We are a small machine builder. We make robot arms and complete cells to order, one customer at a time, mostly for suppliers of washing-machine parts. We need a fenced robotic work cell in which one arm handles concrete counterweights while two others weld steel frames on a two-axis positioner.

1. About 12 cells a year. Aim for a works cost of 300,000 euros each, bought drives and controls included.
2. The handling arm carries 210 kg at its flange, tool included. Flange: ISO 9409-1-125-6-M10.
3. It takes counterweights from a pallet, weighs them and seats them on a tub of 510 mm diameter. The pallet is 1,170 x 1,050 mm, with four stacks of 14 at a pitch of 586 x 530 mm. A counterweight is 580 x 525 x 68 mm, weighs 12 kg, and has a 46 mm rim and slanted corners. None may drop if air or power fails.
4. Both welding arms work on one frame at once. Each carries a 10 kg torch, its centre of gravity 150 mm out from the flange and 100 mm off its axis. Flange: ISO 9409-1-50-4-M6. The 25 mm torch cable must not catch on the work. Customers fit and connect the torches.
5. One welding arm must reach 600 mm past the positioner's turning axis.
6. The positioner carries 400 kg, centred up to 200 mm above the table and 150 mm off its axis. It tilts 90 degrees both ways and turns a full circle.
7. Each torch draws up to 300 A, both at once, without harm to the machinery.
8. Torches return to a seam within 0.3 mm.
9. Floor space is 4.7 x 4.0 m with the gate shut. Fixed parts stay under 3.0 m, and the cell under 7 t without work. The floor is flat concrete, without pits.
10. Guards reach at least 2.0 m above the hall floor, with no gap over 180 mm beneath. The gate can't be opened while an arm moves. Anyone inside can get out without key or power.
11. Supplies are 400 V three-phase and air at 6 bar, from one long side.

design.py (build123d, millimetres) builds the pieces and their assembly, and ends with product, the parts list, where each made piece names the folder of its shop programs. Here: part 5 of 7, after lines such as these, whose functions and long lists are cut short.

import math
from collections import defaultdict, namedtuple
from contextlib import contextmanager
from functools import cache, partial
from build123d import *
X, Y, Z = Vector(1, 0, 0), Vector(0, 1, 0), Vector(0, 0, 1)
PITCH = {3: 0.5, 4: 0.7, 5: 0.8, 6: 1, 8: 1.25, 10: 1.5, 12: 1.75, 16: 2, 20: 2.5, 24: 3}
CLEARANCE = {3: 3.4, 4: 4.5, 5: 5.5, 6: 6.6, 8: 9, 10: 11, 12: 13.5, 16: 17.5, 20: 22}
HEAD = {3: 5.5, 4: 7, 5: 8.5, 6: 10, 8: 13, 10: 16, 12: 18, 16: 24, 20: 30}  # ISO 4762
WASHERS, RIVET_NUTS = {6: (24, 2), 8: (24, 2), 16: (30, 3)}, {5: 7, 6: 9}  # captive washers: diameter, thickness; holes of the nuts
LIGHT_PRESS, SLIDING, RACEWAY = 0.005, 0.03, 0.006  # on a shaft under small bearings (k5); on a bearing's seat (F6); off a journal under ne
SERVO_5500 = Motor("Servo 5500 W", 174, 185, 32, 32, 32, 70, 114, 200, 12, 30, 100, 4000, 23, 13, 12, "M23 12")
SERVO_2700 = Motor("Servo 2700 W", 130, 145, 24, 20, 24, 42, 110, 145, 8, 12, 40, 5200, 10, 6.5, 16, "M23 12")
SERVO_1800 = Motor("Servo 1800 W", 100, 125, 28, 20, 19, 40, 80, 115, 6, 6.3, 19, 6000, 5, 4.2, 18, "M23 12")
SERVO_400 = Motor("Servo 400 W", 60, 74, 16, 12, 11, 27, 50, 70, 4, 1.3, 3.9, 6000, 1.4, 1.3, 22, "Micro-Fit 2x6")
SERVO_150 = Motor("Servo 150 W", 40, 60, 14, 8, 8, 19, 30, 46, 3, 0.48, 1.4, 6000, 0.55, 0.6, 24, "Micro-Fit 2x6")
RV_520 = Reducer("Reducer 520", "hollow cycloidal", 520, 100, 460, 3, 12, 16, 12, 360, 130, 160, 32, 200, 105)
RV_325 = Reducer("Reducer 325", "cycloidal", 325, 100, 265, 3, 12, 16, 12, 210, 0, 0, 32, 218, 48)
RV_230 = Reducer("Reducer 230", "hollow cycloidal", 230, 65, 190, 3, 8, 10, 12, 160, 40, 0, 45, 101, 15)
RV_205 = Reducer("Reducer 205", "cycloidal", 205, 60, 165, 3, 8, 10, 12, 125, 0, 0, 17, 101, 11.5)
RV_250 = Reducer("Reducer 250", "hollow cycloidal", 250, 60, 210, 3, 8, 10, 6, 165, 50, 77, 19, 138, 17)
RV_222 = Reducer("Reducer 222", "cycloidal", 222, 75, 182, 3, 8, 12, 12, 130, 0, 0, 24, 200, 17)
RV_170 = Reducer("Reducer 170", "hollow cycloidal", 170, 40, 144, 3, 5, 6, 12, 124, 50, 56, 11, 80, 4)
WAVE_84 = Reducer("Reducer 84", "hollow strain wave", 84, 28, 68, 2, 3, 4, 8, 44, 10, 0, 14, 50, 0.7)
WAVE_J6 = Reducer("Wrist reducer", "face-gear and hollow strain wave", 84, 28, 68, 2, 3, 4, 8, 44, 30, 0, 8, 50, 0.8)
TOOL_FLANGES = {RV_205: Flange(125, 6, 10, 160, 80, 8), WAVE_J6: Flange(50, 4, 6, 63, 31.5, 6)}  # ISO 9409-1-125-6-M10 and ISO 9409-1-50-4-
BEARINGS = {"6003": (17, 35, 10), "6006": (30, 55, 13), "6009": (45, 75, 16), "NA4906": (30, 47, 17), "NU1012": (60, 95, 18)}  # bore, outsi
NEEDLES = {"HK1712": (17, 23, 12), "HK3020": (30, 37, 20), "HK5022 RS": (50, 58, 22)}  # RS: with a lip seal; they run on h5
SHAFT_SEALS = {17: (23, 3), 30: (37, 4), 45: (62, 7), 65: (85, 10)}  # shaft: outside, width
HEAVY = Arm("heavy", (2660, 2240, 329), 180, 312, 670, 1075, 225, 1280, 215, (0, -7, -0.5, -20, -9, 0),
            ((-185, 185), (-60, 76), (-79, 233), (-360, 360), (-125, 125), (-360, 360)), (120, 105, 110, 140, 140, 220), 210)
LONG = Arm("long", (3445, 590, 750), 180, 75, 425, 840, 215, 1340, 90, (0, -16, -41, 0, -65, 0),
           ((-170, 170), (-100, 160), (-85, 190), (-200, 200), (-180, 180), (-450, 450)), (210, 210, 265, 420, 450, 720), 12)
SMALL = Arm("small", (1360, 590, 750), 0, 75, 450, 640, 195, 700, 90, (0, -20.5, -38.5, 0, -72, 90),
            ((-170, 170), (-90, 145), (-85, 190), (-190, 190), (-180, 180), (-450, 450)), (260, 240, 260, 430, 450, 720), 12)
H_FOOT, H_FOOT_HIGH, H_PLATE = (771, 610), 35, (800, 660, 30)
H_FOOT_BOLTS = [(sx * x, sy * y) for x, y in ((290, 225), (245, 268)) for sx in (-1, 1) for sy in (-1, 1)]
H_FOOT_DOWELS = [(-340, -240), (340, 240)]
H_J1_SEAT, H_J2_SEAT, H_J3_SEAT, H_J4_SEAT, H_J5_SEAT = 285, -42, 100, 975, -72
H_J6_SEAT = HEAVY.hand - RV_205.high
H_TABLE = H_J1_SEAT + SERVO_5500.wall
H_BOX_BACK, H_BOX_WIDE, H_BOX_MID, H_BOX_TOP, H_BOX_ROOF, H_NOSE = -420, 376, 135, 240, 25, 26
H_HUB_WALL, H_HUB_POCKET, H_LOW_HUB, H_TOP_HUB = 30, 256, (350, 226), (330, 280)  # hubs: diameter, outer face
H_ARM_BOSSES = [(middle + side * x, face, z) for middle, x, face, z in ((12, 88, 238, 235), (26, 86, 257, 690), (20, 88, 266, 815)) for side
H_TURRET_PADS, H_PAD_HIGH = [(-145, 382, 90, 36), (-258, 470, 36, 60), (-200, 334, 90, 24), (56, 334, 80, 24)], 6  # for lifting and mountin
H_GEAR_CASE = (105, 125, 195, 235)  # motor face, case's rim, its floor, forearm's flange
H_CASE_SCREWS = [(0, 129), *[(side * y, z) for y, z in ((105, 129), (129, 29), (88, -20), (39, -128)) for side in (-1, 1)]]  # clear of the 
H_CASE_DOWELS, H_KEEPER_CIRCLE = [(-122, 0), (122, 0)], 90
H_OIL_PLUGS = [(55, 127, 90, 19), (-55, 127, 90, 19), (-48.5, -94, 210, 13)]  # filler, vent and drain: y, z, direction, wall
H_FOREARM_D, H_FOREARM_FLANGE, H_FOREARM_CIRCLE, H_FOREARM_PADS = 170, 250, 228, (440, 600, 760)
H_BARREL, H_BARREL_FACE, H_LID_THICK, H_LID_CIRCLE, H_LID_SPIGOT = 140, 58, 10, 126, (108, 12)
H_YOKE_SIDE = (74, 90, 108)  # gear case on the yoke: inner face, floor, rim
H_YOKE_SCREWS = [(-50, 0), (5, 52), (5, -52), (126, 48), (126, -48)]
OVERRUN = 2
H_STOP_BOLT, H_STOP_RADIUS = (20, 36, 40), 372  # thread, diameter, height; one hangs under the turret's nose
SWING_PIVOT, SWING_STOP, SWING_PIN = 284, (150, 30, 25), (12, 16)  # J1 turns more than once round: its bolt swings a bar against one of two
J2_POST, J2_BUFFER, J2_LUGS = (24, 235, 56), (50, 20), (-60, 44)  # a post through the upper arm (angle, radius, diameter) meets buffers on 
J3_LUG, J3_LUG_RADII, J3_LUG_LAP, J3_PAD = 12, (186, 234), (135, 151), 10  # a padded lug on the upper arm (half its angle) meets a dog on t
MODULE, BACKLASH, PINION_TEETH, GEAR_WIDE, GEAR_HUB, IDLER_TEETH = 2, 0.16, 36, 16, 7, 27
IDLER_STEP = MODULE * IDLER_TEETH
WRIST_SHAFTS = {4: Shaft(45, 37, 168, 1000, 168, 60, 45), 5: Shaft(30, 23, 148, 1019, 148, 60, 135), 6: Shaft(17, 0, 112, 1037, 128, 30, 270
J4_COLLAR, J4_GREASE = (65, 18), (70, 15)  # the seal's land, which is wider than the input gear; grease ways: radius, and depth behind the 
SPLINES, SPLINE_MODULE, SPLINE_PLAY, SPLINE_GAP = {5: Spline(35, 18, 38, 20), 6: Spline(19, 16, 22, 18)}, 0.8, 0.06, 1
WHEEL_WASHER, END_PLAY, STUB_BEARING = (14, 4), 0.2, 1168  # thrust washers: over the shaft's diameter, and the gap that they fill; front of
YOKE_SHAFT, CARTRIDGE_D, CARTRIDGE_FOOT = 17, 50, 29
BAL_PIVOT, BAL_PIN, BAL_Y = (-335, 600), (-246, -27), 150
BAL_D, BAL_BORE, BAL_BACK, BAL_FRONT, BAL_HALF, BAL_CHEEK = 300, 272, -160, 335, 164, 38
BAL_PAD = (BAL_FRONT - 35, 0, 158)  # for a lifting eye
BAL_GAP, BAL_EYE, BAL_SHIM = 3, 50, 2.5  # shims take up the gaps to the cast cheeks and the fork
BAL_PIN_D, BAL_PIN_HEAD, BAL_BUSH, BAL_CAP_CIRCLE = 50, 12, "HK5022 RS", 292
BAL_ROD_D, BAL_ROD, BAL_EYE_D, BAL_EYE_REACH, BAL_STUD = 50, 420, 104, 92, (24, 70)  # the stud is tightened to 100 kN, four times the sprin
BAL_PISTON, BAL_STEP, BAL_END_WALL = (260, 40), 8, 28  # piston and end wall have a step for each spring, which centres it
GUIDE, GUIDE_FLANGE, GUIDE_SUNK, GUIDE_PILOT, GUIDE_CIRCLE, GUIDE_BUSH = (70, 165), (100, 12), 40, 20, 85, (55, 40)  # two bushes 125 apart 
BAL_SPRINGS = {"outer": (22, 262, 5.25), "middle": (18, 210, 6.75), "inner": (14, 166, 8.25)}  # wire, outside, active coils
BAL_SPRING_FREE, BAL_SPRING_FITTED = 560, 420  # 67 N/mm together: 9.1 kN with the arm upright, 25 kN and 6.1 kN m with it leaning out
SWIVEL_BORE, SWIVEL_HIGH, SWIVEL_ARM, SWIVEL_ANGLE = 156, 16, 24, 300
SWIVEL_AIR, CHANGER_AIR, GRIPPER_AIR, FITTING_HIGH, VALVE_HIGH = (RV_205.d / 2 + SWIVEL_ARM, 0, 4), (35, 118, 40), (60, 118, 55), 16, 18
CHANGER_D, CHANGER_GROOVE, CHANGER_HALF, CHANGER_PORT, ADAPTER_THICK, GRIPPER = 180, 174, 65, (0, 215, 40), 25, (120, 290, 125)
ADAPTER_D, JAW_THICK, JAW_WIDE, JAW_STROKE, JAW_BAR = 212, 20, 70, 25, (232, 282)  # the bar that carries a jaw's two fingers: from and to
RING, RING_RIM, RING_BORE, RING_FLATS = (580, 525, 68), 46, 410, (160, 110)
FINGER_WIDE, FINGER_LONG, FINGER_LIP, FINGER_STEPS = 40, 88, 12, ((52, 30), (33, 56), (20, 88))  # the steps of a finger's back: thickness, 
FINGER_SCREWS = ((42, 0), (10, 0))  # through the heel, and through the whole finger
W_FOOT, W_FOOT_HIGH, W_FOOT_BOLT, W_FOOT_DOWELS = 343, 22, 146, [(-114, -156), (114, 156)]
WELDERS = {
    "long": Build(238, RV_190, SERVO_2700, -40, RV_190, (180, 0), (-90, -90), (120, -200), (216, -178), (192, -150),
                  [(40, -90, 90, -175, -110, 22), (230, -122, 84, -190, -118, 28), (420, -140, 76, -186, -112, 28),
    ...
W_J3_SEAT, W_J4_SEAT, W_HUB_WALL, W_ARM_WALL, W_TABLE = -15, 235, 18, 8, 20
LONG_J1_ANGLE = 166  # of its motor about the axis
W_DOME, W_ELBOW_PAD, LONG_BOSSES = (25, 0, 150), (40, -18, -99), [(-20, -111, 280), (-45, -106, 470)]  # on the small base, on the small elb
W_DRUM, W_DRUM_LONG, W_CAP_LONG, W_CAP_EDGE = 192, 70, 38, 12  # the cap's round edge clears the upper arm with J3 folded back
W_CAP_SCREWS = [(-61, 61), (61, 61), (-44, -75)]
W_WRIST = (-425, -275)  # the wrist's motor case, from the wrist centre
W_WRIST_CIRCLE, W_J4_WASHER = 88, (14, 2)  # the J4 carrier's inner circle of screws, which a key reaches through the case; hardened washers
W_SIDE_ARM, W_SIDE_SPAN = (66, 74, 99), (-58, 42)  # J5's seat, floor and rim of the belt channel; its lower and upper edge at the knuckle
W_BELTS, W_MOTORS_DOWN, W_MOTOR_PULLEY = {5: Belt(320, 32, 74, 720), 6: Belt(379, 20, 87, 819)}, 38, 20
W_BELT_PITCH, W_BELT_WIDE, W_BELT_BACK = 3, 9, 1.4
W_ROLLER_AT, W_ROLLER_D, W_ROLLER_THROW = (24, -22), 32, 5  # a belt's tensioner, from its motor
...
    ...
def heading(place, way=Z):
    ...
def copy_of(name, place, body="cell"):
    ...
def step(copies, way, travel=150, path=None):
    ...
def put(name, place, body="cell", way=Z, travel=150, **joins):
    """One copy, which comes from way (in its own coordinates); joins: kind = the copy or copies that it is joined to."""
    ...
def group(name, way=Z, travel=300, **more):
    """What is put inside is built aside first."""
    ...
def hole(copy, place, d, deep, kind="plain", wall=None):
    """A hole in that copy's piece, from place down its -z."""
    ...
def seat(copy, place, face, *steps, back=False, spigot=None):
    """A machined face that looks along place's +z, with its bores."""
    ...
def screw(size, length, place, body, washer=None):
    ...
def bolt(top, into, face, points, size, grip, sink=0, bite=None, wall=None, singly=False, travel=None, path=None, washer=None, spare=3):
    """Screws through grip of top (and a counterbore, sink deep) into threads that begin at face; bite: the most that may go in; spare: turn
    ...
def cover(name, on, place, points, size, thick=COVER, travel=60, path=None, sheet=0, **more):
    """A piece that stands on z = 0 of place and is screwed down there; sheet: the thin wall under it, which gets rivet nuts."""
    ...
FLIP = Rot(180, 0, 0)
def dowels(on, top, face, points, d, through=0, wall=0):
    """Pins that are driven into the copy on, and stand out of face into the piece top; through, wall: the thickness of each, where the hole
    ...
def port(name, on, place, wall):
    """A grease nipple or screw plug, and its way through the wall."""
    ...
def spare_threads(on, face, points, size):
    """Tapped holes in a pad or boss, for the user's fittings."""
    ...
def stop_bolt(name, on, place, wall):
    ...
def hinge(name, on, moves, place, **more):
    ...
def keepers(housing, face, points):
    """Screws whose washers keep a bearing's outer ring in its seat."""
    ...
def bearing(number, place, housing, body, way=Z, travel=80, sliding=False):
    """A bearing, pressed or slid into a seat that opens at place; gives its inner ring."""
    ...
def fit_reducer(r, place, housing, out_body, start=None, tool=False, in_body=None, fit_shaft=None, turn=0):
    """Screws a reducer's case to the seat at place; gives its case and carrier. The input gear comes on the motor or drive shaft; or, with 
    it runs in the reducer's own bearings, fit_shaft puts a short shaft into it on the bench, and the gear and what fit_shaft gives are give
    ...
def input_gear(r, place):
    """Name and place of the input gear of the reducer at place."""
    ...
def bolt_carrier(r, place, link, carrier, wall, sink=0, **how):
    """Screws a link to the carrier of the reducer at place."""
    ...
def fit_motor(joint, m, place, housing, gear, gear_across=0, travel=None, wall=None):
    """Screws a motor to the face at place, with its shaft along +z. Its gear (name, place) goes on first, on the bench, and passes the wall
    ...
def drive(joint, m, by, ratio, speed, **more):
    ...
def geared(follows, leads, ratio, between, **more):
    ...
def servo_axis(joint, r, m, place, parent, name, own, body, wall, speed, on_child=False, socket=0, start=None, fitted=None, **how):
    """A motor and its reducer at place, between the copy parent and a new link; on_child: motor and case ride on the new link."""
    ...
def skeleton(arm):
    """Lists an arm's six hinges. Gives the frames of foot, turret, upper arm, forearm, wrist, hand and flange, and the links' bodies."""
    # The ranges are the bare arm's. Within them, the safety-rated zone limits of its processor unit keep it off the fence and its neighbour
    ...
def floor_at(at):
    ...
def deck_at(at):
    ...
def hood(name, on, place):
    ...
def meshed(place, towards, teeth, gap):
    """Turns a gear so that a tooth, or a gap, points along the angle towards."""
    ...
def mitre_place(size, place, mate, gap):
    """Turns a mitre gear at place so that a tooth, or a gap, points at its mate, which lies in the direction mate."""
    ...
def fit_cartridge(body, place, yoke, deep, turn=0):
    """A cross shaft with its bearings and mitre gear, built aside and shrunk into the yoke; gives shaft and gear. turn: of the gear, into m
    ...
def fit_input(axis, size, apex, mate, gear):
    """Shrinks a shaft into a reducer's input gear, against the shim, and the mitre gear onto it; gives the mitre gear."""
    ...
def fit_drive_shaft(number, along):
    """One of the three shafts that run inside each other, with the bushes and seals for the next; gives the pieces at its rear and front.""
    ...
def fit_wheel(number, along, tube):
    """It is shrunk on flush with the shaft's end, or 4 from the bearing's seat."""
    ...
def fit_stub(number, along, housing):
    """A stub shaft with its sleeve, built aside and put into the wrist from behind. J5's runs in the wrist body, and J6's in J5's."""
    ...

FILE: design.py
def build_heavy_wrist(fore, wrist, hand, flange, bodies, elbow):
    along = fore * frame(z=X)  # z along the forearm, x to its left
    motor_face, rim, floor, front = H_GEAR_CASE
    tubes = {number: f"heavy J{number} shaft" for number in WRIST_SHAFTS}
    root, j4, (seal_d, seal_wide) = along * Pos(0, 0, front), along * Pos(0, 0, H_J4_SEAT), SHAFT_SEALS[WRIST_SHAFTS[4].d]
    seal_deep, wheels, mitres = BEARINGS["6009"][2] + 1 + seal_wide, {}, {}
    seat(elbow, root, H_FOREARM_FLANGE + 10, bearing_seat("6009"), (seal_d, seal_deep))
    seat(elbow, along * Pos(0, 0, rim) * FLIP, None)
    for y, z, angle, wall in H_OIL_PLUGS:  # the spur gears run in 0.3 litres of gear oil, VG 150
        port("Screw plug M10", elbow, along * frame((y, z, floor - 22), X.rotate(Axis.Z, angle), Z), wall)
    put("Shaft seal 45", root * Pos(0, 0, -seal_deep), bodies[2], press=elbow)
    with group("J4 shaft", heading(along)):
        tube, nose = fit_drive_shaft(4, along)
        JOINS.append([bearing("6009", root, elbow, tubes[4], -Z), tube, "press"])
        gear4 = put(*input_gear(RV_230, j4), tubes[4], Z, 40, press=nose)
    keepers(elbow, root, circle(H_KEEPER_CIRCLE, 3, 90))
    wheels[4] = fit_wheel(4, along, tube)
    dowels(elbow, "Heavy forearm", root, circle(H_FOREARM_CIRCLE, 2, 0), 10, through=25)
    forearm = put("Heavy forearm", fore, bodies[2], X, 800)
    seat(forearm, root * FLIP, H_FOREARM_FLANGE + 4)
    bolt(forearm, elbow, root, circle(H_FOREARM_CIRCLE, 12), 10, 25, singly=True)
    spare_threads(forearm, fore * Pos(0, 0, H_FOREARM_D / 2 + 8), [(x, y) for x in H_FOREARM_PADS for y in (-32, 32)], 10)
    for angle in (-54, -68):
        spare_threads(forearm, fore * Rot(angle, 0, 0) * Pos(0, 0, H_FOREARM_D / 2), [(520, 0), (565, 0)], 5)
    recess, (seal_d, seal_wide), (radius, behind) = j4 * Pos(0, 0, -RV_230.step), SHAFT_SEALS[J4_COLLAR[0]], J4_GREASE
    put(f"Shaft seal {J4_COLLAR[0]}", recess * Pos(0, 0, -seal_wide), bodies[2], travel=60, press=forearm)  # it closes the reducer's input side
    case4, carrier4 = fit_reducer(RV_230, j4, forearm, bodies[3])
    seat(forearm, recess, 0, (seal_d, seal_wide))
    for fitting, way in (("Grease nipple", -X), ("Screw plug M6", X)):
        port(fitting, forearm, j4 * frame(way * RV_230.d / 2 - Z * behind, way), RV_230.d / 2 - radius)
        hole(forearm, recess * Pos(way * radius), 8, behind, "blind")
        hole(case4, j4 * Pos(way * radius + Z), 4, RV_230.step + 1)

    # The long shafts float in their needle bushes, between thrust washers at their wheels.
    for number in SPLINES:
        wheel = along * Pos(0, 0, WRIST_SHAFTS[number].wheel)
        with group(f"J{number} shaft", -heading(along), HEAVY.fore):
            tube, _ = fit_drive_shaft(number, along)
            wheels[number] = fit_wheel(number, along, tube)
            put(f"J{number} thrust washer", wheel * Pos(0, 0, GEAR_WIDE), tubes[number], travel=HEAVY.fore)
    put("J6 thrust washer", wheel * FLIP, tubes[6], travel=30)

    # The thrust of both mitre gears goes through the cage and the spacers to the ball bearing, which the J4 carrier backs.
    j5, side, back = wrist * frame((0, H_J5_SEAT, 0), -Y), hand * frame(z=Y), wrist * frame(z=-X)
    through_barrel = [xyz(heading(along) * 17), xyz(heading(side) * 150)]
    with group("heavy wrist body", heading(along)):
        body = put("Heavy wrist body", wrist, bodies[3])
        seat(body, along * Pos(0, 0, J5_BEARING[0]) * FLIP, 0, bearing_seat("6006"), (BEARINGS["NA4906"][1] + 1, H_WRIST_THROAT))
        seat(body, along * Pos(0, 0, J5_SPACERS["bearing"][1]) * FLIP, 0, bearing_seat("NA4906"))
        for number, size in ((5, "large"), (6, "small")):
            stub = fit_stub(number, along, body)
            if number == 6:
                step([copy_of("Thrust cage", back, tubes[6])], None, path=through_barrel)
            mitres[number] = copy_of(f"Mitre gear {size}", mitre_place(size, back, heading(side if number == 6 else j5), number == 6), tubes[number])
            step([mitres[number]], None, path=through_barrel)
            JOINS.append([mitres[number], stub, "press"])
        port("Grease nipple", body, wrist * Pos(-148, 0, 50), 17)  # its grease passes the open needle bearing on the way to the gears
        port("Screw plug M10", body, wrist * Pos(0, 0, -H_BARREL / 2) * FLIP, 14)
    bolt_carrier(RV_230, j4, body, carrier4, 21, singly=True)
    _, carrier5, gear5, wheel5 = fit_reducer(RV_205, j5, body, bodies[4], in_body="heavy J5 input", fit_shaft=partial(fit_input, "J5", "large", wrist * frame(z=-Y), heading(back)), turn=HEAVY.pose[4])
    lid_face, joint_face = along * Pos(0, 0, motor_face), along * Pos(0, 0, rim) * FLIP
    dowels(elbow, "Wrist motor plate", joint_face, [(y, -z) for y, z in H_CASE_DOWELS], 8, through=SERVO_2700.wall)
    with group("wrist motor plate", path=[xyz(heading(along) * -20), xyz(heading(fore) * 300)]):
        lid, (_, outside, wide) = put("Wrist motor plate", lid_face, bodies[2]), NEEDLES["HK1712"]
        washer = WRIST_SHAFTS[6].wheel - WHEEL_WASHER[1]
        seat(lid, along * Pos(0, 0, rim), 0, (WRIST_SHAFTS[6].d + WHEEL_WASHER[0] + 1, rim - washer))
        seat(lid, along * Pos(0, 0, washer), 0, (outside, wide + 1))
        put("Needle bush HK1712", along * Pos(0, 0, washer - wide - 0.5), bodies[2], travel=30, press=lid)
    bolt(lid, elbow, joint_face, [(y, -z) for y, z in H_CASE_SCREWS], 8, SERVO_2700.wall - 11, 11, bite=16)
    for number, shaft in WRIST_SHAFTS.items():
        joint, at = f"heavy J{number}", Pos(*wrist_motor_at(number))
        gear = f"J{number} pinion", meshed(along * at * Pos(0, 0, shaft.wheel), shaft.angle + 180, PINION_TEETH, True)
        *by, pinion = fit_motor(joint, SERVO_2700, lid_face * at * Rot(0, 0, 90 if number == 4 else 180), lid, gear, MODULE * (PINION_TEETH + 2), wall=SERVO_2700.wall)
        geared(f"{joint} rotor", tubes[number], -shaft.teeth / PINION_TEETH, (pinion, wheels[number]))
        drive(joint, SERVO_2700, by, RV_205.ratio * shaft.teeth / PINION_TEETH, HEAVY.speeds[number - 1], **({"with": f"heavy J{number - 1}"} if number > 4 else {}))

    face = side * Pos(0, 0, H_BARREL_FACE)
    seat(body, face, H_BARREL + 4, (H_LID_SPIGOT[0], H_LID_SPIGOT[1] + 1))
    lid = cover("Wrist barrel lid", body, face, circle(H_LID_CIRCLE, 4), 5, H_LID_THICK - 5.5, sink=5.5)
    seat(lid, face * Pos(0, 0, H_LID_THICK), 0, NEEDLES["HK5022 RS"][1:])
    put("Needle bush HK5022 RS", face * Pos(0, 0, -H_LID_SPIGOT[1]), bodies[3], press=lid)
    yoke = copy_of("Heavy wrist yoke", hand, bodies[4])
    step([yoke], None, path=[xyz(heading(j5) * 4), xyz(heading(hand, X) * 300)])
    bolt_carrier(RV_205, PLACE_OF[carrier5], yoke, carrier5, 17, 4)
    seat(yoke, j5 * Pos(0, 0, RV_205.high - RV_205.step) * FLIP, 0, (RV_205.carrier, RV_205.step), (96, 20), back=True)
    inner, floor, rim = H_YOKE_SIDE
    counter = side * Pos(2 * IDLER_STEP, 0)
    seat(yoke, side * Pos(0, 0, rim), None)
    hole(yoke, side * Pos(IDLER_STEP, 0, floor), YOKE_SHAFT - 0.03, floor - inner, "reamed")
    cross, cross_wheel = fit_cartridge("heavy J6 cross shaft", side, yoke, floor - inner, HEAVY.pose[4])
    shaft, counter_wheel = fit_cartridge("heavy J6 counter shaft", counter, yoke, floor - CARTRIDGE_FOOT + 1)
    put("Idler pin", side * Pos(IDLER_STEP, 0), bodies[4], press=yoke)
    level = Pos(0, 0, floor + 1)
    first = put("Yoke gear", side * level, "heavy J6 cross shaft", press=cross)
    with group("yoke idler", heading(side), 60):
        idler = put("Yoke idler", side * Pos(IDLER_STEP, 0) * level, "heavy J6 idler")
        put("Needle bush HK1712", PLACE_OF[idler] * Pos(0, 0, 2), "heavy J6 idler", press=idler)
    last = put("Yoke gear", counter * level, "heavy J6 counter shaft", press=shaft)
    cover("Yoke cover", yoke, side * Pos(0, 0, rim), H_YOKE_SCREWS, 5)
    for fitting, up in (("Grease nipple", 1), ("Screw plug M6", -1)):  # for the spur gears, and for the mitre gears
        port(fitting, yoke, hand * frame((IDLER_STEP, (floor + rim) / 2, up * H_YOKE_EYES[0][2]), Z * up), 35)
        port("Screw plug M6", yoke, hand * Pos(2 * IDLER_STEP, 0) * Rot(0, up * 50 - 90, 0) * Pos(0, 0, 34), 7)

    j6, apex = hand * frame((H_J6_SEAT, 0, 0), X, -Z), hand * frame((2 * IDLER_STEP, 0, 0), X)
    case6, carrier6, gear6, wheel6 = fit_reducer(RV_205, j6, yoke, bodies[5], tool=True, in_body="heavy J6 input", fit_shaft=partial(fit_input, "J6", "small", apex, heading(side)))

    for name, on, place in (("J5 input", 3, j5), ("J6 input", 4, j6), ("J6 counter shaft", 4, counter * level), ("J6 idler", 4, PLACE_OF[idler]), ("J6 cross shaft", 4, side * level)):
        hinge(f"heavy {name}", bodies[on], f"heavy {name}", place)
    # Each ratio holds with the other wrist axes at rest: J4 also turns J5 and J6 by 1/101, J5 turns J6 likewise, and the controller takes that out
    geared(tubes[4], "heavy J4", RV_230.ratio, (gear4, carrier4), unit=True)
    geared("heavy J5 input", "heavy J5", RV_205.ratio, (gear5, carrier5), unit=True)
    geared(tubes[5], "heavy J5 input", 1, (mitres[5], wheel5))
    geared("heavy J6 input", "heavy J6", RV_205.ratio, (gear6, carrier6), unit=True)
    geared("heavy J6 counter shaft", "heavy J6 input", -1, (counter_wheel, wheel6))
    geared("heavy J6 idler", "heavy J6 counter shaft", -1, (idler, last))
    geared("heavy J6 cross shaft", "heavy J6 idler", -1, (first, idler))
    geared(tubes[6], "heavy J6 cross shaft", 1, (mitres[6], cross_wheel))
    return case6, carrier6

def build_gripper(flange, housing, carrier):
    body, iso = BODY_OF[carrier], TOOL_FLANGES[RV_205]
    with group("changer master", heading(flange)):
        master, swivel = copy_of("Changer master", flange, body), copy_of("Changer swivel", flange * Rot(0, 0, SWIVEL_ANGLE), BODY_OF[housing])
        step([master, swivel], heading(flange))
        dowels(master, None, flange * FLIP, circle(iso.circle, 1, 0), iso.screw)
    hole(carrier, flange * Pos(iso.circle / 2, 0), iso.screw, iso.screw + 2, "dowel")
    bolt(master, carrier, flange, circle(iso.circle, iso.count), iso.screw, 25, CHANGER_HALF - 25)
    bolt(swivel, housing, PLACE_OF[swivel] * frame((RV_205.d / 2, 0, 0), X, Z), [(-48, 0), (-14, 0)], 6, 8, SWIVEL_ARM - 8, bite=8)
    air_fitting(swivel, PLACE_OF[swivel] * frame(SWIVEL_AIR, X))
    face = flange * Pos(0, 0, 2 * CHANGER_HALF)
    top = face * Pos(0, 0, ADAPTER_THICK + GRIPPER[2])
    with group("gripper", heading(flange)):
        tool = put("Changer tool plate", flange * Pos(0, 0, CHANGER_HALF), body)
        dowels(tool, "Gripper adapter", face, circle(iso.circle, 1, 0), iso.screw, through=ADAPTER_THICK)
        adapter = cover("Gripper adapter", tool, face, circle(iso.circle, iso.count), iso.screw, ADAPTER_THICK - 11, sink=11)
        seat(adapter, face * FLIP, 0, (iso.recess, iso.deep))
        for at in circle(REST_PINS, 2, 0):
            hole(adapter, face * Pos(*at, ADAPTER_THICK), REST_PIN_D + 0.5, ADAPTER_THICK)
        dowels(adapter, None, face * Pos(0, 0, ADAPTER_THICK), GRIPPER_PINS, 8)
        case = copy_of("Gripper body", face * Pos(0, 0, ADAPTER_THICK), body)
        slides = {jaw: copy_of("Gripper slide", top * Rot(0, 0, turn), jaw) for jaw, turn in (("left jaw", 0), ("right jaw", 180))}
        step([case, *slides.values()], heading(flange))
        bolt(case, adapter, PLACE_OF[case], corners(73, 38), 8, 14)
        for jaw, slide in slides.items():
            place = PLACE_OF[slide] * Pos(0, 0, 4)
            arm = cover("Gripper jaw", slide, place, [(0, 52), (0, 98)], 12, JAW_THICK, bite=16)
            bar = cover("Jaw bar", arm, place * Pos(0, 0, JAW_THICK), [(x, sum(JAW_BAR) / 2) for x in (-18, 18)], 10, JAW_THICK, bite=JAW_THICK, wall=JAW_THICK)
            deck = place * Pos(0, 0, 2 * JAW_THICK)
            if jaw == "right jaw":  # only the fingers hold the counterweight, but it rides with the flange
                put("Held counterweight", deck * Pos(0, 0, FINGER_LONG - FINGER_LIP - RING_RIM + RING[2]) * Rot(0, 0, 90) * FLIP, body, X, 600)
            for side in (-1, 1):
                finger = put("Gripper finger", deck * finger_place(side), jaw, X, 60)
                bolt(finger, bar, PLACE_OF[finger], FINGER_SCREWS[:1], 8, 15, FINGER_STEPS[0][1] - 15, wall=JAW_THICK)
                bolt(finger, bar, PLACE_OF[finger], FINGER_SCREWS[1:], 8, 45, FINGER_LONG - 45, wall=JAW_THICK)
            # One cylinder moves both jaws, and 0 is where the counterweight stops them, 5 short of its own end
            JOINTS.append(dict(name=jaw, type="slide", on=body, moves=jaw, at=xyz(point(place, (0, 75, -34))), axis=xyz(heading(place, Y)), range=[0, JAW_STROKE]))
            DRIVES.append(dict(joint=jaw, by=[case, slide], rated=1250, peak=1250, speed=100))
        wire_gripper(tool, case)
    TOOLS.append(dict(on=master, at=xyz(flange.position), payload_kg=HEAVY.payload))


def build_balancer(turret_frame, upper_frame, turret, upper):
    pivot, pin = point(turret_frame, (BAL_PIVOT[0], BAL_Y, BAL_PIVOT[1])), point(upper_frame, (BAL_PIN[0], BAL_Y, BAL_PIN[1]))
    left, span = heading(turret_frame, Y), (pin - pivot).length
    own = frame(pivot, (pin - pivot).normalized().cross(left), (pin - pivot).normalized())
    along, bush = own * frame(z=X), NEEDLES[BAL_BUSH][1:]
    joint = along * Pos(0, 0, span - BAL_EYE_REACH)
    rod_end, recess = joint * Pos(0, 0, -BAL_ROD), along * Pos(0, 0, BAL_FRONT - GUIDE_SUNK)
    with group("balancer", heading(own), 500):
        case = put("Balancer case", own, "balancer")
        seat(case, along * Pos(0, 0, BAL_FRONT), GUIDE_FLANGE[0] + 40, (GUIDE_FLANGE[0], GUIDE_SUNK))
        seat(case, recess, 0, (GUIDE[0], GUIDE_PILOT))
        spare_threads(case, own * Pos(*BAL_PAD), [(0, 0)], 12)
        seat(case, along * Pos(0, 0, BAL_BACK) * FLIP, BAL_D + 18)
        with group("balancer guide", heading(along), 220):
            guide = put("Balancer guide", recess, "balancer")
            for behind, way in ((GUIDE_BUSH[1], Z), (GUIDE[1], -Z)):
                put("Guide bush", recess * Pos(0, 0, GUIDE_FLANGE[1] - behind), "balancer", way, 60, press=guide)
        bolt(guide, case, recess, circle(GUIDE_CIRCLE, 6), 6, GUIDE_FLANGE[1] - 7, 7)
        for way in (Y, -Y):  # the lips of all four needle bushes face outward, and grease comes from behind them
            mouth = own * frame(way * BAL_HALF, way)
            seat(case, mouth, 104, bush)
            put(f"Needle bush {BAL_BUSH}", mouth * Pos(0, 0, -bush[1]), "balancer", press=case)
        with group("balancer rod", heading(along), 600):
            rod, (size, long) = put("Balancer rod", rod_end, "balancer rod"), BAL_STUD
            put("Rod stud", joint * Pos(0, 0, -long / 2), "balancer rod")
            eye = put("Balancer eye", own * frame((span, -BAL_EYE / 2, 0), Y), "balancer rod", X)  # screwed tight with a bar, the rod in soft jaws
            seat(eye, PLACE_OF[eye] * Pos(0, 0, BAL_EYE), 0, (bush[0], BAL_EYE))
            seat(eye, joint * FLIP * Pos(0, 0, 2 * FACED), 0, (BAL_EYE_D, 2 * FACED))
            for copy, face in ((rod, joint), (eye, joint * FLIP)):
                hole(copy, face, size, long / 2 + 2 * PITCH[size], "tapped")
            for at, way in ((0, -Z), (BAL_EYE - bush[1], Z)):
                put(f"Needle bush {BAL_BUSH}", PLACE_OF[eye] * Pos(0, 0, at), "balancer rod", way, press=eye)
            port("Grease nipple", eye, own * Pos(span, 0, BAL_EYE_D / 2), (BAL_EYE_D - bush[0]) / 2 + 1)
        for k, which in enumerate(BAL_SPRINGS):
            ledge = rod_end * Pos(0, 0, BAL_STEP * (k - len(BAL_SPRINGS)))
            spring = put(f"Balancer {which} spring", ledge, "balancer", -Z, 500)
            SPRINGS.append({"copy": spring, "from": ["balancer", xyz(point(ledge, (0, 0, BAL_SPRING_FITTED)))], "to": ["balancer rod", xyz(ledge.position)]})
        cover("Balancer piston", rod, rod_end * FLIP, [(0, 0)], 20, BAL_PISTON[1] - 15, sink=15)  # screwed on under a press
        cover("Balancer cap", case, along * Pos(0, 0, BAL_BACK) * FLIP, circle(BAL_CAP_CIRCLE, 6), 8, 12)
    for way in (Y, -Y):
        mouth = own * frame(way * (BAL_HALF + BAL_GAP + BAL_CHEEK), way)
        for body, at in (("balancer", way * BAL_HALF), ("balancer rod", way * BAL_EYE / 2 + X * span)):
            put("Shim ring", own * frame(at, way, Z), body, X, 100)
        seat(turret, mouth, 0, (BAL_PIN_D + SLIDING, BAL_CHEEK))
        pivot_pin = cover("Balancer pivot pin", turret, mouth, circle(78, 3), 6, 5, sink=7, travel=70)
        port("Grease nipple", pivot_pin, mouth * Pos(0, 0, BAL_PIN_HEAD), 2 * BAL_PIN_HEAD)
        hole(pivot_pin, mouth * Pos(0, 0, -BAL_PIVOT_LONG) * FLIP, 8, BAL_PIVOT_LONG - BAL_PIN_HEAD, "blind")
    mouth = upper_frame * frame((BAL_PIN[0], BAL_FORK[1][1], BAL_PIN[1]), Y)
    seat(upper, mouth, 0, (BAL_PIN_D + SLIDING, BAL_FORK[1][1] - BAL_FORK[0][0] - 10))
    cover("Balancer rod pin", upper, mouth, circle(78, 3), 6, 5, sink=7, travel=150)  # a jack holds the rod 7 out against the springs for this
    hinge("balancer swing", BODY_OF[turret], "balancer", own * frame(z=Y))
    JOINTS.append(dict(name="balancer stroke", type="slide", on="balancer", moves="balancer rod", at=xyz(recess.position), axis=xyz(heading(along)), range=[-5, 240]))
    LOOPS.append(dict(between=["balancer rod", BODY_OF[upper]], at=xyz(pin), axis=xyz(left)))


def build_swing_stop(foot, base):
    """The two bolts on the base stand where the turret's bolt presses the bar straight against them. Gives the bar."""
    past, apart = math.radians(HEAVY.ranges[0][1] + OVERRUN - 180), (H_STOP_BOLT[1] + SWING_STOP[1]) / 2
    x, y = H_STOP_RADIUS * math.cos(past) - SWING_PIVOT, H_STOP_RADIUS * math.sin(past)
    swing, reach = round(math.degrees(math.atan2(y, x) + math.asin(apart / math.hypot(x, y)))), math.sqrt(x ** 2 + y ** 2 - apart ** 2)
    pivot = foot * Rot(0, 0, 180) * Pos(SWING_PIVOT, 0, H_BOX_TOP)
    bar = put("Swing stop", pivot, "swing stop")
    hole(bar, pivot * FLIP, SWING_PIN[1], SWING_STOP[2], "reamed")
    hole(base, PLACE_OF[put("Shoulder screw", pivot, travel=60)], SWING_PIN[0], 22, "tapped")
    hinge("swing stop", "cell", "swing stop", pivot * Pos(0, 0, SWING_STOP[2] / 2), range=[-swing, swing])
    for side in (-1, 1):
        post = stop_bolt("Heavy stop bolt", base, pivot * Rot(0, 0, side * swing) * Pos(reach, side * apart), H_BOX_ROOF)
        STOPS.append(dict(joint="swing stop", at=side * swing, between=[bar, post]))
    return bar


def fit_heavy_stops(table, upper, bar, turret, arm, elbow):
    dog = stop_bolt("Heavy stop bolt", turret, table * Pos(H_STOP_RADIUS, 0, H_J1_SEAT) * FLIP, H_NOSE)
    FOLLOWERS.append(dict(joint="swing stop", between=[bar, dog], pushed=True))
    for (angle, side), j2_end, j3_end in zip(J2_ENDS, *HEAVY.ranges[1:3]):
        face = table * Pos(HEAVY.out, J2_LUGS[1] - J2_BUFFER[0] / 2, HEAVY.up) * Rot(0, angle, 0) * frame((side * J2_LUG_FACE, 0, J2_POST[1]), X * -side)
        hole(turret, face, 10, 20, "tapped")
        buffer = put("Stop buffer", face, BODY_OF[turret], travel=25)
        pad = put("Stop pad", upper * Pos(0, 0, HEAVY.upper) * Rot(0, 180 + side * J3_LUG, 0) * Pos(-side * J3_PAD / 2, 0), BODY_OF[arm], X * side, 20, glue=arm)
        STOPS.append(dict(joint="heavy J2", at=j2_end + side * OVERRUN - HEAVY.pose[1], between=[arm, buffer]))
        STOPS.append(dict(joint="heavy J3", at=j3_end + side * OVERRUN - HEAVY.pose[2], between=[elbow, pad]))


def build_heavy(plate):
    (foot, table, upper, fore, wrist, hand, flange), bodies = skeleton(HEAVY)
    speeds = HEAVY.speeds
    dowels(plate, "Heavy base", foot, H_FOOT_DOWELS, 10, through=H_FOOT_HIGH)
    with group("heavy arm", travel=2500):
        base = put("Heavy base", foot)
        seat(base, foot * FLIP, None)
        bar = build_swing_stop(foot, base)
        j1, j2, j3 = foot * frame((0, 0, H_J1_SEAT), -Z, -Y), table * frame((HEAVY.out, H_J2_SEAT, HEAVY.up), Y), fore * frame((0, H_J3_SEAT, -HEAVY.rise), Y)
        turret = servo_axis("heavy J1", RV_520, SERVO_5500, j1, base, "Heavy turret", table, bodies[0], 32, speeds[0], on_child=True, socket=90, start=0)
        arm = servo_axis("heavy J2", RV_325, SERVO_5500, j2, turret, "Heavy upper arm", upper, bodies[1], H_HUB_WALL, speeds[1], socket=180)
        elbow = servo_axis("heavy J3", RV_325, SERVO_5500, j3, arm, "Heavy elbow housing", fore, bodies[2], H_HUB_WALL, speeds[2], on_child=True)
        for face, z in ((H_LOW_HUB[1], 0), (H_TOP_HUB[1], HEAVY.upper)):
            seat(arm, upper * frame((0, face, z), Y), H_HUB_POCKET + 46)
            cover("Heavy hub cover", arm, upper * frame((0, face, z), Y), circle(H_HUB_POCKET + 24, 4), 6)
        for at in H_ARM_BOSSES:
            spare_threads(arm, upper * frame(at, Y), [(0, 0)], 8)
        for x, z, long, high in H_TURRET_PADS:
            spare_threads(turret, table * frame((x, BAL_CHEEKS[1][1] + H_PAD_HIGH, z), Y), circle(max(long, high) - 26, 2, 90 * (high > long)), 8)
        spare_threads(elbow, fore * Pos(H_SHELF_CLAMP[0] + 20, 0, H_SHELF_TOP), [(0, 50)], 8)
        fit_heavy_stops(table, upper, bar, turret, arm, elbow)
        build_balancer(table, upper, turret, arm)
        case, carrier = build_heavy_wrist(fore, wrist, hand, flange, bodies, elbow)
        wire_heavy((foot, table, upper, fore, flange), (base, turret, arm, elbow))
        hood("Heavy J1 hood", turret, table * Pos(0, -RV_520.offset, H_TABLE))
        hood("Heavy J2 hood", turret, table * frame((HEAVY.out, H_J2_SEAT - SERVO_5500.wall, HEAVY.up), -Y))
    bolt(base, plate, foot, H_FOOT_BOLTS, 20, H_FOOT_HIGH - 2, 2, bite=H_PLATE[2] - 2, singly=True)
    build_gripper(flange, case, carrier)


# ---------------------------------------------------------------- welding arms
def fit_pulley(number, wrist, shaft):
    return put(f"Pulley {W_BELTS[number].teeth}", wrist * belt_line(number) * Pos(0, 0, 1), BODY_OF[shaft], press=shaft)


def fit_wrist_belt(arm, number, wrist, body, driven, reducer):
    """Motor with its pulley, belt and tensioner of J5 or J6."""
    joint, belt, line = f"{arm.name} J{number}", W_BELTS[number], wrist * belt_line(number)
    x, z = by_motor(number)
    pulley = f"Pulley {W_MOTOR_PULLEY}", line * Pos(-belt.centres, 0, 1)
    *by, driving = fit_motor(joint, SERVO_150, wrist * frame((x, belt.floor - SERVO_150.wall, z), Y, Z), body, pulley, travel=180)
    band = put(f"J{number} belt", line * Pos(0, 0, 1.5), BODY_OF[body])
    roller = line * Pos(W_ROLLER_AT[0] - belt.centres, W_ROLLER_AT[1])
    seat(body, roller * Pos(W_ROLLER_THROW, 0), W_ROLLER_D)
    cover("Belt tensioner", body, roller, [(W_ROLLER_THROW, 0)], 5, 5, sink=W_BELT_WIDE - 3)
    COUPLES.append(dict(follows=f"{joint} rotor", drive=f"{joint} input", between=[driving, driven], belt=band))
    drive(joint, SERVO_150, by, reducer.ratio * belt.teeth / W_MOTOR_PULLEY, arm.speeds[number - 1], **({"with": f"{arm.name} J5"} if number == 6 else {}))


def build_welder_wrist(arm, wrist, hand, flange, bodies, body):
    """The wrist is hollow: a torch's cable passes J4, the motor case, the head and the flange."""
    name, (face, floor, rim) = arm.name, W_SIDE_ARM
    j5, side = wrist * frame((0, face, 0), -Y), wrist * frame(z=Y)
    knuckle = put("Wrist knuckle", wrist, bodies[3], -Y)
    bolt(knuckle, body, j5, W_LAP_SCREWS, 6, 5, 7)
    hole(knuckle, j5, gear_d(WAVE_84) - 4, floor - face)
    with group(f"{name} J5 input", heading(j5), 60):  # shaft and pulley are pressed while an anvil still reaches the wave generator
        gear = put(*input_gear(WAVE_84, j5), f"{name} J5 input")
        shaft = put("Pulley shaft", j5, BODY_OF[gear], -Z, 60, press=gear)
    pulley = fit_pulley(5, wrist, shaft)
    _, carrier = fit_reducer(WAVE_84, j5, knuckle, bodies[4], turn=arm.pose[4])
    with group(f"{name} head", heading(j5)):
        head, bush = put("Welder wrist head", hand, bodies[4]), side * Pos(0, 0, face - WAVE_84.high)
        hole(head, bush, PINION_BEARING[0], 7, "reamed")
        put("Pinion bearing", bush * Pos(0, 0, -6), bodies[4], travel=20, press=head)
    bolt_carrier(WAVE_84, PLACE_OF[carrier], head, carrier, 7)
    for casting in (body, knuckle):
        seat(casting, side * Pos(0, 0, rim), None)
    hinge(f"{name} J5 input", bodies[3], f"{name} J5 input", side * Pos(0, 0, face - 6))
    geared(f"{name} J5 input", f"{name} J5", WAVE_84.ratio, (gear, carrier), unit=True)
    fit_wrist_belt(arm, 5, wrist, body, pulley, WAVE_84)

    with group(f"{name} J6 pinion", heading(j5)):
        shaft = put("Pinion shaft", side, f"{name} J6 input")
        pinion = put(f"{WAVE_J6.name} input gear", side * Pos(0, 0, W_PINION), BODY_OF[shaft], -Z, 30, press=shaft)
    pulley = fit_pulley(6, wrist, shaft)
    _, carrier = fit_reducer(WAVE_J6, hand * frame((W_J6_SEAT, 0, 0), X, -Z), head, bodies[5], tool=True, turn=arm.pose[5])
    hinge(f"{name} J6 input", bodies[3], f"{name} J6 input", side * Pos(0, 0, rim + COVER / 2))
    geared(f"{name} J6 input", f"{name} J6", -WAVE_J6.ratio, (pinion, carrier), unit=True)  # with J5 at rest; J5 also turns the flange by 1/50, which the controller takes out
    fit_wrist_belt(arm, 6, wrist, body, pulley, WAVE_J6)

    cover("Belt cover", body, side * Pos(0, 0, rim), W_SIDE_SCREWS, 4)
    with group(f"{name} knuckle cover", heading(side), 60):
        lid = put("Knuckle cover", side * Pos(0, 0, rim), bodies[3])
        hole(lid, side * Pos(0, 0, rim + COVER), PINION_BEARING[0], COVER, "reamed")
        put("Pinion bearing", side * Pos(0, 0, W_PINION_JOURNAL), bodies[3], travel=20, press=lid)
    bolt(lid, knuckle, PLACE_OF[lid], W_KNUCKLE_SCREWS, 4, COVER)
    end = side * Pos(0, 0, W_PINION_END)  # this screw's head and the pulley keep the shaft in the cover's bearing
    hole(shaft, end, 5, 12, "tapped")
    step([screw(5, 10, end, BODY_OF[shaft])], heading(side), 20)
    back, flank = hand * frame((W_HEAD_BACK, 0, 0), -X), hand * frame((0, W_HEAD_SIDE, 0), -Y)
    seat(head, back, W_HEAD_D + 6)
    cover("Wrist head cover", head, back, circle(W_HEAD_SCREWS, 2, 90), 3, W_HEAD_COVER, bite=6)
    seat(head, flank, W_HEAD_D + 6, (CAP_D, 7))
    put("Sealing cap", flank * Pos(0, 0, -6), bodies[4], travel=20, press=head)
    iso = TOOL_FLANGES[WAVE_J6]
    for at in circle(iso.circle, iso.count):  # the flange takes a torch's mount
        hole(carrier, flange * Pos(*at), iso.screw, 1.5 * iso.screw, "tapped")
    hole(carrier, flange * Pos(iso.circle / 2, 0), iso.screw, iso.deep, "dowel")
    TOOLS.append(dict(on=carrier, at=xyz(flange.position), payload_kg=arm.payload))


def build_welder(arm, pedestal):
    (foot, table, upper, fore, wrist, hand, flange), bodies = skeleton(arm)
    name, title, build, speeds = arm.name, arm.name.title(), WELDERS[arm.name], arm.speeds
    dowels(pedestal, f"{title} base", foot, W_FOOT_DOWELS, 10, through=W_FOOT_HIGH)
    with group(f"{name} arm", travel=2500):
        base = put(f"{title} base", foot)
        seat(base, foot * FLIP, None)
        stop_bolt("Stop bolt", base, foot * Pos(-W_STOP_RADIUS, 0, W_BOX_TOP[name]), 22)
        if arm is LONG:  # its J1 motor stands on the turret; the small arm's hangs in the base
            turret = servo_axis("long J1", RV_250, SERVO_1800, foot * frame((0, 0, build.j1_seat), -Z, X.rotate(Axis.Z, LONG_J1_ANGLE)), base, "Long turret", table, bodies[0], 20, speeds[0],
                                on_child=True, socket=LONG_J1_ANGLE - 90, start=20, bite=20, spare=1)
        else:
            turret = servo_axis("small J1", RV_250, SERVO_1800, foot * frame((0, 0, build.j1_seat), Z, -Y), base, "Small turret", table, bodies[0], W_TABLE - RV_250.step, speeds[0], socket=-90)
            for at in circle(RV_250.out_circle, RV_250.count, 0):  # the carrier screws' seats are spot-faced from behind
                seat(turret, table * Pos(*at, j1_faces(arm)[1] + W_TABLE), HEAD[10] + 1, (CLEARANCE[10] + 1, W_TABLE - RV_250.step), back=True)
        stop_bolt("Stop bolt", turret, table * Pos(W_STOP_RADIUS, 0, j1_faces(arm)[1]) * FLIP, W_TABLE)
        to_j2_motor, to_j3_motor = (Z.rotate(Axis.Y, angle) for angle in build.beside)
        j2, j3 = table * frame((arm.out, build.j2_seat, arm.up), -Y, to_j2_motor), fore * frame((0, W_J3_SEAT, -arm.rise), -Y, to_j3_motor)
        link = servo_axis(f"{name} J2", build.j2, build.motor, j2, turret, f"{title} upper arm", upper, bodies[1], W_HUB_WALL, speeds[1], socket=build.sockets[0], sink=2)
        elbow = servo_axis(f"{name} J3", build.j3, build.motor, j3, link, f"{title} elbow housing", fore, bodies[2], W_HUB_WALL, speeds[2], on_child=True, socket=build.sockets[1], sink=2)
        if arm is SMALL:
            spare_threads(elbow, fore * Pos(*W_ELBOW_PAD), [(-20, 0), (20, 0)], 6)
        for r, face, z in ((build.j2, build.low_hub[1], 0), (build.j3, build.top_hub[1], arm.upper)):
            seat(link, upper * frame((0, face, z), -Y), hub_pocket(r) + 28)
            cover(f"Hub cover {r.d}", link, upper * frame((0, face, z), -Y), circle(hub_pocket(r) + 14, 4), 4)
        j4 = fore * frame((W_J4_SEAT, 0, 0), X)
        inner = RV_170._replace(out_circle=W_WRIST_CIRCLE)
        r, driven, how = (RV_170, "Long forearm tube", dict(singly=True)) if arm is LONG else (inner, "Welder wrist body", dict(travel=200))
        body = servo_axis(f"{name} J4", r, SERVO_400, j4, elbow, driven, wrist, bodies[3], 12, speeds[3], socket=-90, washer=W_J4_WASHER, **how)
        if arm is LONG:
            tube, end = body, wrist * frame((W_WRIST[0], 0, 0), X)
            seat(tube, end, RV_170.carrier + 8, spigot=(pilot_for(RV_170.carrier), RV_170.step + 1, RV_170.carrier + 8))
            body = put("Welder wrist body", wrist, bodies[3], X)
            bolt_carrier(inner, end * Pos(0, 0, -RV_170.high), body, tube, 12, travel=200, washer=W_J4_WASHER)
        build_welder_wrist(arm, wrist, hand, flange, bodies, body)
        back = j4 * Pos(0, 0, -W_DRUM_LONG)
        seat(elbow, back * FLIP, None)
        piece, long = ("Long elbow cap", LONG_CAP[0]) if arm is LONG else ("J4 motor cap", W_CAP_LONG)
        cap = copy_of(piece, back, bodies[2])
        step([cap], None, path=[xyz(heading(back) * -33), xyz(heading(fore) * 250)])
        bolt(cap, elbow, back * FLIP, [(y, -z) for y, z in W_CAP_SCREWS], 4, 5, long - 5)
        wire_welder(arm, (foot, table, upper, fore, wrist), (base, turret, elbow, body))
        cover("Wrist window cover", body, wrist * frame((W_WINDOW_AT, W_WRIST_WINDOW, -W_MOTORS_DOWN), -Y), W_WINDOW_SCREWS, 4)
        cover("Wrist nose plate", body, wrist * frame((W_WRIST[1], 0, 0), X), W_NOSE_SCREWS, 4)
        if arm is LONG:
            shell, face = put("Long turret hood", table, bodies[0], Z, 300), table * Pos(0, 0, build.j1_seat + W_TABLE)
            seat(shell, face * FLIP, None)
            bolt(turret, shell, face * FLIP, [(x, -y) for x, y in LONG_HOOD_SCREWS], 8, W_TABLE, bite=10)
            cover("Long cable cover", elbow, fore * frame((LONG_COVER_AT[0], W_J3_SEAT + build.motor.wall, LONG_COVER_AT[1]), Y), LONG_COVER_FEET, 6, HOOD_FOOT, travel=170)
        else:
            hood("Small J2 hood", turret, table * frame((arm.out, build.j2_seat + build.motor.wall, arm.up), Y))
            hood("Small J3 hood", elbow, fore * frame((0, W_J3_SEAT + build.motor.wall, -arm.rise), Y))
    bolt(base, pedestal, foot, corners(W_FOOT_BOLT, W_FOOT_BOLT), 16, W_FOOT_HIGH, bite=PLATE_THICK, singly=True)

# ---------------------------------------------------------------- positioner and fixture
def build_positioner(riser):
    foot = Pos(*POSITIONER)
    centre = foot * Pos(0, 0, TILT_UP)
    tilt, turn = centre * frame((0, TILT_SEAT, 0), -Y), centre * frame((0, 0, TURN_SEAT), Z, X)
    under = turn * Pos(0, 0, RV_250.high - RV_250.step)
    top = under * Pos(0, 0, TABLE_THICK)
    hinge("tilt", "cell", "cradle", tilt * Pos(0, 0, 40), range=list(TILT_RANGE))  # the bare positioner's; a safe axis limit keeps this fixture within 110, clear of the riser
    hinge("turn", "cradle", "table", turn * Pos(0, 0, 30), range=list(TURN_RANGE))

    def standing(name, span):
        """Both castings are pinned to the riser's milled top, which brings their bores into line."""
        dowels(riser, name, foot, [(x, sum(span) / 2) for x in (-P_FOOT_BOLT, P_FOOT_BOLT)], 10, through=P_FOOT_HIGH)
        pins = OPEN_STEPS[-1].pop()
        copy = put(name, foot, way=Z if span[0] > 0 else -Y, travel=200)
        step(pins["put"], Z, 60)
        seat(copy, foot * FLIP, None)
        screws = [(x, y) for x in (-P_FOOT_BOLT, P_FOOT_BOLT) for y in (span[0] + 30, span[1] - 30)]
        for at in screws:
            seat(copy, foot * Pos(*at, P_FOOT_HIGH), P_SPOT_FACE[1], (P_SPOT_FACE[0], P_FOOT_HIGH), back=True)
        bolt(copy, riser, foot, screws, 16, P_FOOT_HIGH, bite=PLATE_THICK - 2, singly=True)
        return copy

    def fitted_cradle():
        with group("cradle unit", -Y):
            cradle = put("Positioner cradle", centre, "cradle")
            housing = put("Collector housing", centre, "cradle", -Z, 250)
            bolt(housing, cradle, centre * Pos(0, 0, P_UNDER) * FLIP, COLLECTOR_SCREWS, 5, 6)
            ring = put("Slip ring", centre, "cradle", -Y)
            bolt(ring, cradle, cheek, circle(SLIP_RING[0] - 12, 3, 60), 4, 2, bite=8)
            bar = copy_of("Return bar", centre * Pos(0, 0, BAR_TOP - BAR_THICK), "cradle")
            step([bar], None, path=[xyz((Vector(COLLECTOR_LUG) - Vector(SLIP_LUG)) * 0.75), [0, 0, -250]])
            for into, (x, y), wall in ((housing, COLLECTOR_LUG, None), (ring, SLIP_LUG, 17)):
                bolt(bar, into, centre * Pos(x, y, BAR_TOP) * FLIP, [(0, 0)], 8, BAR_THICK, wall=wall, travel=20)
            table = servo_axis("turn", RV_250, SERVO_1800, turn, cradle, "Positioner table", under, "table", TABLE_THICK - RV_250.step, TURN_SPEED, socket=180, sink=11)
            bolt(put("Collector spindle", centre, "table"), table, centre * Pos(0, 0, P_RECESS), circle(72, 4), 6, 5, bite=9)  # on bare metal
        return cradle

    cheek = centre * frame((0, P_CHEEK[0], 0), -Y)
    head, table = standing("Positioner frame", P_FEET[1]), "Positioner table-1"
    cradle = servo_axis("tilt", RV_222, SERVO_2700, tilt, head, "Positioner cradle", centre, "cradle", 20, TILT_SPEED, socket=-90, fitted=fitted_cradle, singly=True, bite=16)
    stand, mouth = standing("Positioner stand", P_FEET[0]), centre * frame((0, P_STAND[1] - 24, 0), -Y)
    seat(stand, mouth, 0, bearing_seat("NU1012"))  # the rollers let the trunnion float along its axis
    seat(cradle, centre * Pos(0, 0, P_CHEEK_TOP), None)  # the ingate is milled off here
    seat(cradle, cheek, SLIP_RING[1] + 4, (shrunk(BEARINGS["NU1012"][0]), P_CHEEK[1] - P_CHEEK[0]))
    trunnion = put("Trunnion", mouth * FLIP, "cradle", -Z, press=cradle)
    JOINS.append([bearing("NU1012", mouth, stand, "cradle"), trunnion, "press"])
    hole(stand, mouth * Pos(*BRUSH_AT), 25, 24)
    hole(cradle, cheek * Pos(SLIP_LUG[0], BAR_TOP + 5), 25, P_CHEEK[1] - P_CHEEK[0])
    cover("Brush holder", stand, mouth * Pos(*BRUSH_AT), [(0, -22), (0, -38)], 5, 5)
    seat(table, top, 0, TABLE_RECESS)  # faceplate: recess 113 H7, twelve M10 each on 300 and 440, three 10 H8 on 270
    for at in circle(TABLE_CIRCLE, 12) + circle(TABLE_RIM_CIRCLE, 12, 0):
        hole(table, top * Pos(*at), 10, TABLE_THICK + 4, "tapped", TABLE_THICK)
    for at in circle(TABLE_DOWELS, 4, 90)[:3]:
        hole(table, top * Pos(*at), 10, TABLE_THICK, "reamed")
    wire_positioner(foot, head, stand)
    cover("Stand cover", stand, foot * frame((0, P_STAND[0], 222), -Y), [(x, z - 222) for x, z in P_COVER_SCREWS], 5)
    hood("Tilt motor hood", head, centre * frame((0, TILT_SEAT + SERVO_2700.wall, 0), Y, -X))

    deck = top * Pos(0, 0, 2 * FIXTURE[2] + FIXTURE_POST)
    dowels(table, None, top, circle(TABLE_DOWELS, 2, 90), 10, wall=TABLE_THICK)
    ends, work = (top, top * Rot(0, 0, 180)), deck * Pos(*WORK_AT)
    with group("fixture"):
        plate = put("Fixture plate", deck * Pos(0, 0, -FIXTURE[2]), "table")
        rails = []
        for end in ends:
            posts = [put("Fixture post", end * Pos(*at, FIXTURE[2]), "table", -Z, weld=plate) for at in corners(*FIXTURE_CORNER)[2:]]
            rails.append(put("Fixture base", end * Pos(0, (FIXTURE[1] - FIXTURE_RAIL) / 2), "table", -Z, weld=posts))
            hole(rails[-1], end * Pos(0, TABLE_DOWELS / 2, FIXTURE[2]), 10, FIXTURE[2], "reamed")
        for at in ((-150, 125), (-165, 40), (110, -50), (-150, -150), (80, -100)):  # for the pillars of other frames
            hole(plate, deck * Pos(*at), CLEARANCE[8], FIXTURE[2])
        for x in WORK_STOPS:
            put("Work stop", deck * frame((x, WORK_AT[1] - WORK[1] / 2 - 1, 0), X), "table", Y, weld=plate)
        pillars = [put("Work pillar", work * Pos(*at), "table") for at in WORK_PINS] + [put("Locating pin", deck * Pos(*WORK_FOOT), "table")]
        for pillar in pillars:
            bolt(plate, pillar, PLACE_OF[pillar] * FLIP, [(0, 0)], 8, FIXTURE[2])
    for rail, end in zip(rails, ends):
        bolt(rail, None, end, circle(TABLE_CIRCLE, 12)[2:4], 10, FIXTURE[2], singly=True)  # on bare metal, like the pillars: these faces are masked for painting
    put("Workpiece", work * Pos(0, 0, WORK_UP), "table", rests=pillars)
    for k, (column, kind, at, way) in enumerate(CLAMPS, 1):
        place, lever, (_, (x, z), slope) = deck * Pos(*at) * Rot(0, 0, way), f"clamp {k}", CLAMP_ARMS[kind]
        level = place * Pos(0, 0, CLAMP_HEIGHTS[column])
        clamp, arm = copy_of(column, place, "table"), copy_of(kind, level, lever)
        step([clamp, arm, copy_of("Clamp grip", level * Pos(x, 0, z) * Rot(0, -slope, 0), lever)], Z)
        bolt(clamp, plate, place, [(0, -28), (0, 28)], 6, 8)
        hinge(lever, "table", lever, level * frame((CLAMP_PIVOT[0], 0, CLAMP_PIVOT[1]), Y), range=[0, CLAMP_OPEN[column]], holds_by=[clamp, arm])
    TOOLS.append(dict(on=table, at=xyz(top.position), payload_kg=400))


# ---------------------------------------------------------------- frames of slotted profile
def hammer_nuts(face, points):
    """They turn a quarter in the slot under face, which runs along its x."""
    for at in points:
        nut = face * Pos(*at)
        step([copy_of("Hammer nut", nut)], heading(nut), 30)
        OPEN_STEPS[-1][-1]["turn"] = dict(at=xyz(nut.position), axis=xyz(heading(nut)), angle=90)


def slot_bolt(names, place, face, points, grip):
    """Puts a piece on hammer nuts."""
    hammer_nuts(face, points)
    top = copy_of(names[0], place)
    step([top, *[copy_of(name, place) for name in names[1:]]], heading(face), 80)
    bolt(top, None, face, points, 6, grip, bite=11)
    return top


def gusset(corner, ground=None):
    """It ties an upright to the ground, or to a level profile."""
    if not ground:
        hammer_nuts(corner, [(45, 0)])
    bracket = slot_bolt(["Angle bracket" if ground else "Beam bracket"], corner, corner * frame((0, 0, 45), X, Z), [(0, 0)], 8)
    bolt(bracket, ground, corner, [(45, 0)], 8 if ground else 6, GUSSET_FOOT if ground else 8, bite=11)


def upright(name, at, z, turn, ground):
    """A standing profile with a gusset at its foot, on the side that turn points to."""
    wide = PROFILES[name][0]
    copy = put(name, Pos(*at, z))
    gusset(Pos(*at, z) * Rot(0, 0, turn) * Pos(wide / 2, wide / 2 - 20), ground)
    return copy


def crossbar(name, start, way, ends, shift=0):
    """A level profile that butts against uprights, with screws through them into its cores; wide washers bridge the slots."""
    wide, high, long = PROFILES[name]
    place = frame(start, way, Z.cross(way))
    bar = put(name, place, way=X, travel=120)
    cores = [(0, 0)] if wide == 40 else [(20, high / 2 - 20), (-20, 20 - high / 2)]
    for post, face in zip(ends, (place * Rot(0, 180, 0), place * Pos(0, 0, long))):
        bolt(post, bar, face, cores, 8, wide, bite=24, singly=True, washer=WASHERS[8])
    return bar


def build_stations():
    posts = []
    for x in PORTAL_X:
        tall, short = upright("Portal upright", (x, PORTAL_Y), FLOOR, 90, floor_at), upright("Guard post", (x, GUARD_Y), FLOOR, 90, floor_at)
        slope = Vector(0, math.cos(math.radians(BRACE_SLOPE)), math.sin(math.radians(BRACE_SLOPE)))
        low = Vector(x, GUARD_Y + 40, FLOOR + 190)
        brace = put("Guard brace", frame(low, slope, X.cross(slope)), way=-Y, travel=120)
        for post, face in ((short, frame(low, -Y)), (tall, frame(low + slope * PROFILES["Guard brace"][2], Y))):
            bolt(post, brace, face, [(20, 35)], 6, 80, washer=WASHERS[6])
        crossbar("Guard rail", (x, GUARD_Y + 40, FLOOR + GUARD_HIGH - 50), Y, (short, tall))
        posts.append(tall)
    for down in (325, 100):
        crossbar("Portal beam", (PORTAL_X[0] + 40, PORTAL_Y, FLOOR + PORTAL_HIGH - down), X, posts)
    face = frame((PALLET_AT[0], PORTAL_Y + 40, FLOOR + PORTAL_HIGH - 405), Y)
    thick = CAMERA_BRACKET[3]
    bend = face * Pos(0, 22, thick) * Rot(0, 180, 0)
    bracket = slot_bolt(["Camera bracket"], bend, face, [(-133, 0), (133, 0)], thick)
    leg = bend * Pos(CAMERA_BEND.position) * Rot(CAMERA_TILT, 0, 0) * Pos(-CAMERA_BEND.position)
    cover("Camera", bracket, leg * Pos(0, CAMERA_DROP) * Rot(0, 180, 0), [(-133, 0), (133, 0)], 4, 6, sink=2, bite=8, wall=thick)

    posts = []
    for x in STAND_X:
        ground, face = Pos(x, STAND_Y, DECK_TOP), Pos(x, STAND_Y, DECK_TOP + STAND_FOOT[2])
        with group(f"stand leg {len(posts) + 1}", travel=100):
            posts.append(put("Stand upright", face))
            foot = put("Stand foot", ground, way=-Z)
            bolt(foot, posts[-1], face * FLIP, corners(20, 20), 8, STAND_FOOT[2] - 9, 9, bite=20)
            cover("Stand cap", posts[-1], face * Pos(0, 0, PROFILES["Stand upright"][2]), corners(20, 20)[::2], 8, 6, bite=20)
        bolt(foot, deck_at, ground, [(-62, 0), (62, 0)], 12, STAND_FOOT[2], bite=DECK_THICK - 2)
    crossbar("Stand beam", (STAND_X[0] + 40, STAND_Y, DECK_TOP + STAND_HIGH - 130), X, posts)
    for x, turn in zip(STAND_X, (0, 180)):  # gussets on the upper beam
        corner = Pos(x, STAND_Y, DECK_TOP + STAND_HIGH - 90) * Rot(0, 0, turn)
        for y in (-20, 20):
            gusset(corner * Pos(40, y))
    for (x, z), way in zip(RESTS, (-X, X)):
        crossbar("Stand arm", Vector(STAND_X[1], STAND_Y, DECK_TOP + z - 40) + way * 40, way, posts[1:])
    for x, z in RESTS:
        for side in (-1, 1):
            face = Pos(x + side * REST_APART / 2, STAND_Y, DECK_TOP + z)
            tool, screws = Pos(x, STAND_Y - REST_SEAT, DECK_TOP + z + REST[2]) * Rot(0, 0, 90 - 90 * side), corners(24, 20)[::2]
            hammer_nuts(face, screws)
            with group(f"holder {len(PLACES.get('Tool rest', ())) + 1}", travel=80):
                rest = put("Tool rest", face)
                put("Rest rib", face * frame((-REST_RIB[2] / 2, 36 - REST_RIB[0], REST[2]), X), way=Y, weld=rest)
                dowels(rest, None, tool, [(REST_PINS / 2, 0)], REST_PIN_D, wall=REST[2])
                cover("Rest guide", rest, tool * Pos(ADAPTER_D / 2 + 1, 0), [(43, -32), (43, 32)], 6, 9, sink=7, bite=REST[2] + 1, wall=REST[2])
            bolt(rest, None, face, screws, 6, REST[2], bite=11)

    centre = Pos(*NEST_AT, FLOOR + NEST_HIGH)
    legs = [upright("Table leg", (NEST_AT[0] + x, NEST_AT[1] + y), FLOOR, -90, floor_at) for x, y in corners(NEST_LEGS, NEST_LEGS)]
    with group("table top"):
        top = put("Table top", centre)
        pin = put("Locating pin", centre * Pos(*DATUM_AT, NEST_TABLE[2]))  # the arm's frame of the nest is taught on its point
        bolt(top, None, PLACE_OF[pin] * FLIP, [(0, 0)], 8, NEST_TABLE[2], bite=12)
    for leg, at in zip(legs, corners(NEST_LEGS, NEST_LEGS)):
        bolt(top, leg, centre * Pos(*at), [(20, 20), (-20, -20)], 8, NEST_TABLE[2] - 9, 9, bite=20)
    face = centre * Pos(0, 0, NEST_TABLE[2])
    nest = cover("Nest ring", top, face, circle(560, 4, 15), 8, 20, bite=12)
    for at in circle(TUB[0] + 42, 4, 60):
        peg = put("Nest peg", face * Pos(*at, 20))
        bolt(peg, nest, PLACE_OF[peg], [(0, 0)], 8, 45, 55)
    liner = cover("Nest liner", nest, face * Pos(0, 0, 20), circle(478, 3, 15), 6, NEST_LINER[1])
    cover("Tub stop", top, face * Rot(0, 0, TUB_STOP_AT[0]) * Pos(TUB_STOP_AT[1], 0), [(54, -30), (54, 30)], 6, 7, sink=7, wall=NEST_TABLE[2])
    tub = put("Tub", face * Pos(0, 0, 20 + NEST_LINER[1]), travel=600, rests=liner)
    put("Counterweight", PLACE_OF[tub] * Pos(0, 0, TUB[1]), rests=tub)

    x, y = STATION_AT
    feet = [Vector(x + u, y + v, FLOOR) for u, v in corners(STATION_LEGS, STATION_LEGS)]
    legs = [upright("Station leg", (at.X, at.Y), FLOOR, -90, floor_at) for at in feet]
    for z in STATION_RAILS:
        for k, way in enumerate((X, Y, -X, -Y)):
            crossbar("Station rail", feet[k] + way * 20 + Z * (z - 20 * (k % 2 == 0)), way, (legs[k], legs[(k + 1) % 4]))
    face = Pos(x, y, FLOOR + STATION_HIGH)
    shelf = slot_bolt(["Scales shelf"], face, face * Rot(0, 0, 90), corners(200, STATION_LEGS), 6)
    cover("Scales", shelf, face * Pos(20, 0, 6), [(0, -251), (0, 251)], 5, 6)
    face = frame((x - 110, y - STATION_LEGS - 20, FLOOR + STATION_RAILS[1] - 20), -Y)
    slot_bolt(["Scales terminal", "Terminal screen"], face, face, [(-130, 0), (130, 0)], 8)

    centre = Pos(*PALLET_AT, FLOOR)
    pallet = put("Pallet", centre, travel=1300, rests=[floor_at(centre.position + Y * y) for y in (-450, 0)])
    for at in corners(STACK_STEP[0] / 2, STACK_STEP[1] / 2):
        under = pallet
        for k in range(STACK):
            under = put("Counterweight", centre * Pos(at[0], at[1] - 20, PALLET[2] + k * RING[2]), travel=100, rests=under)
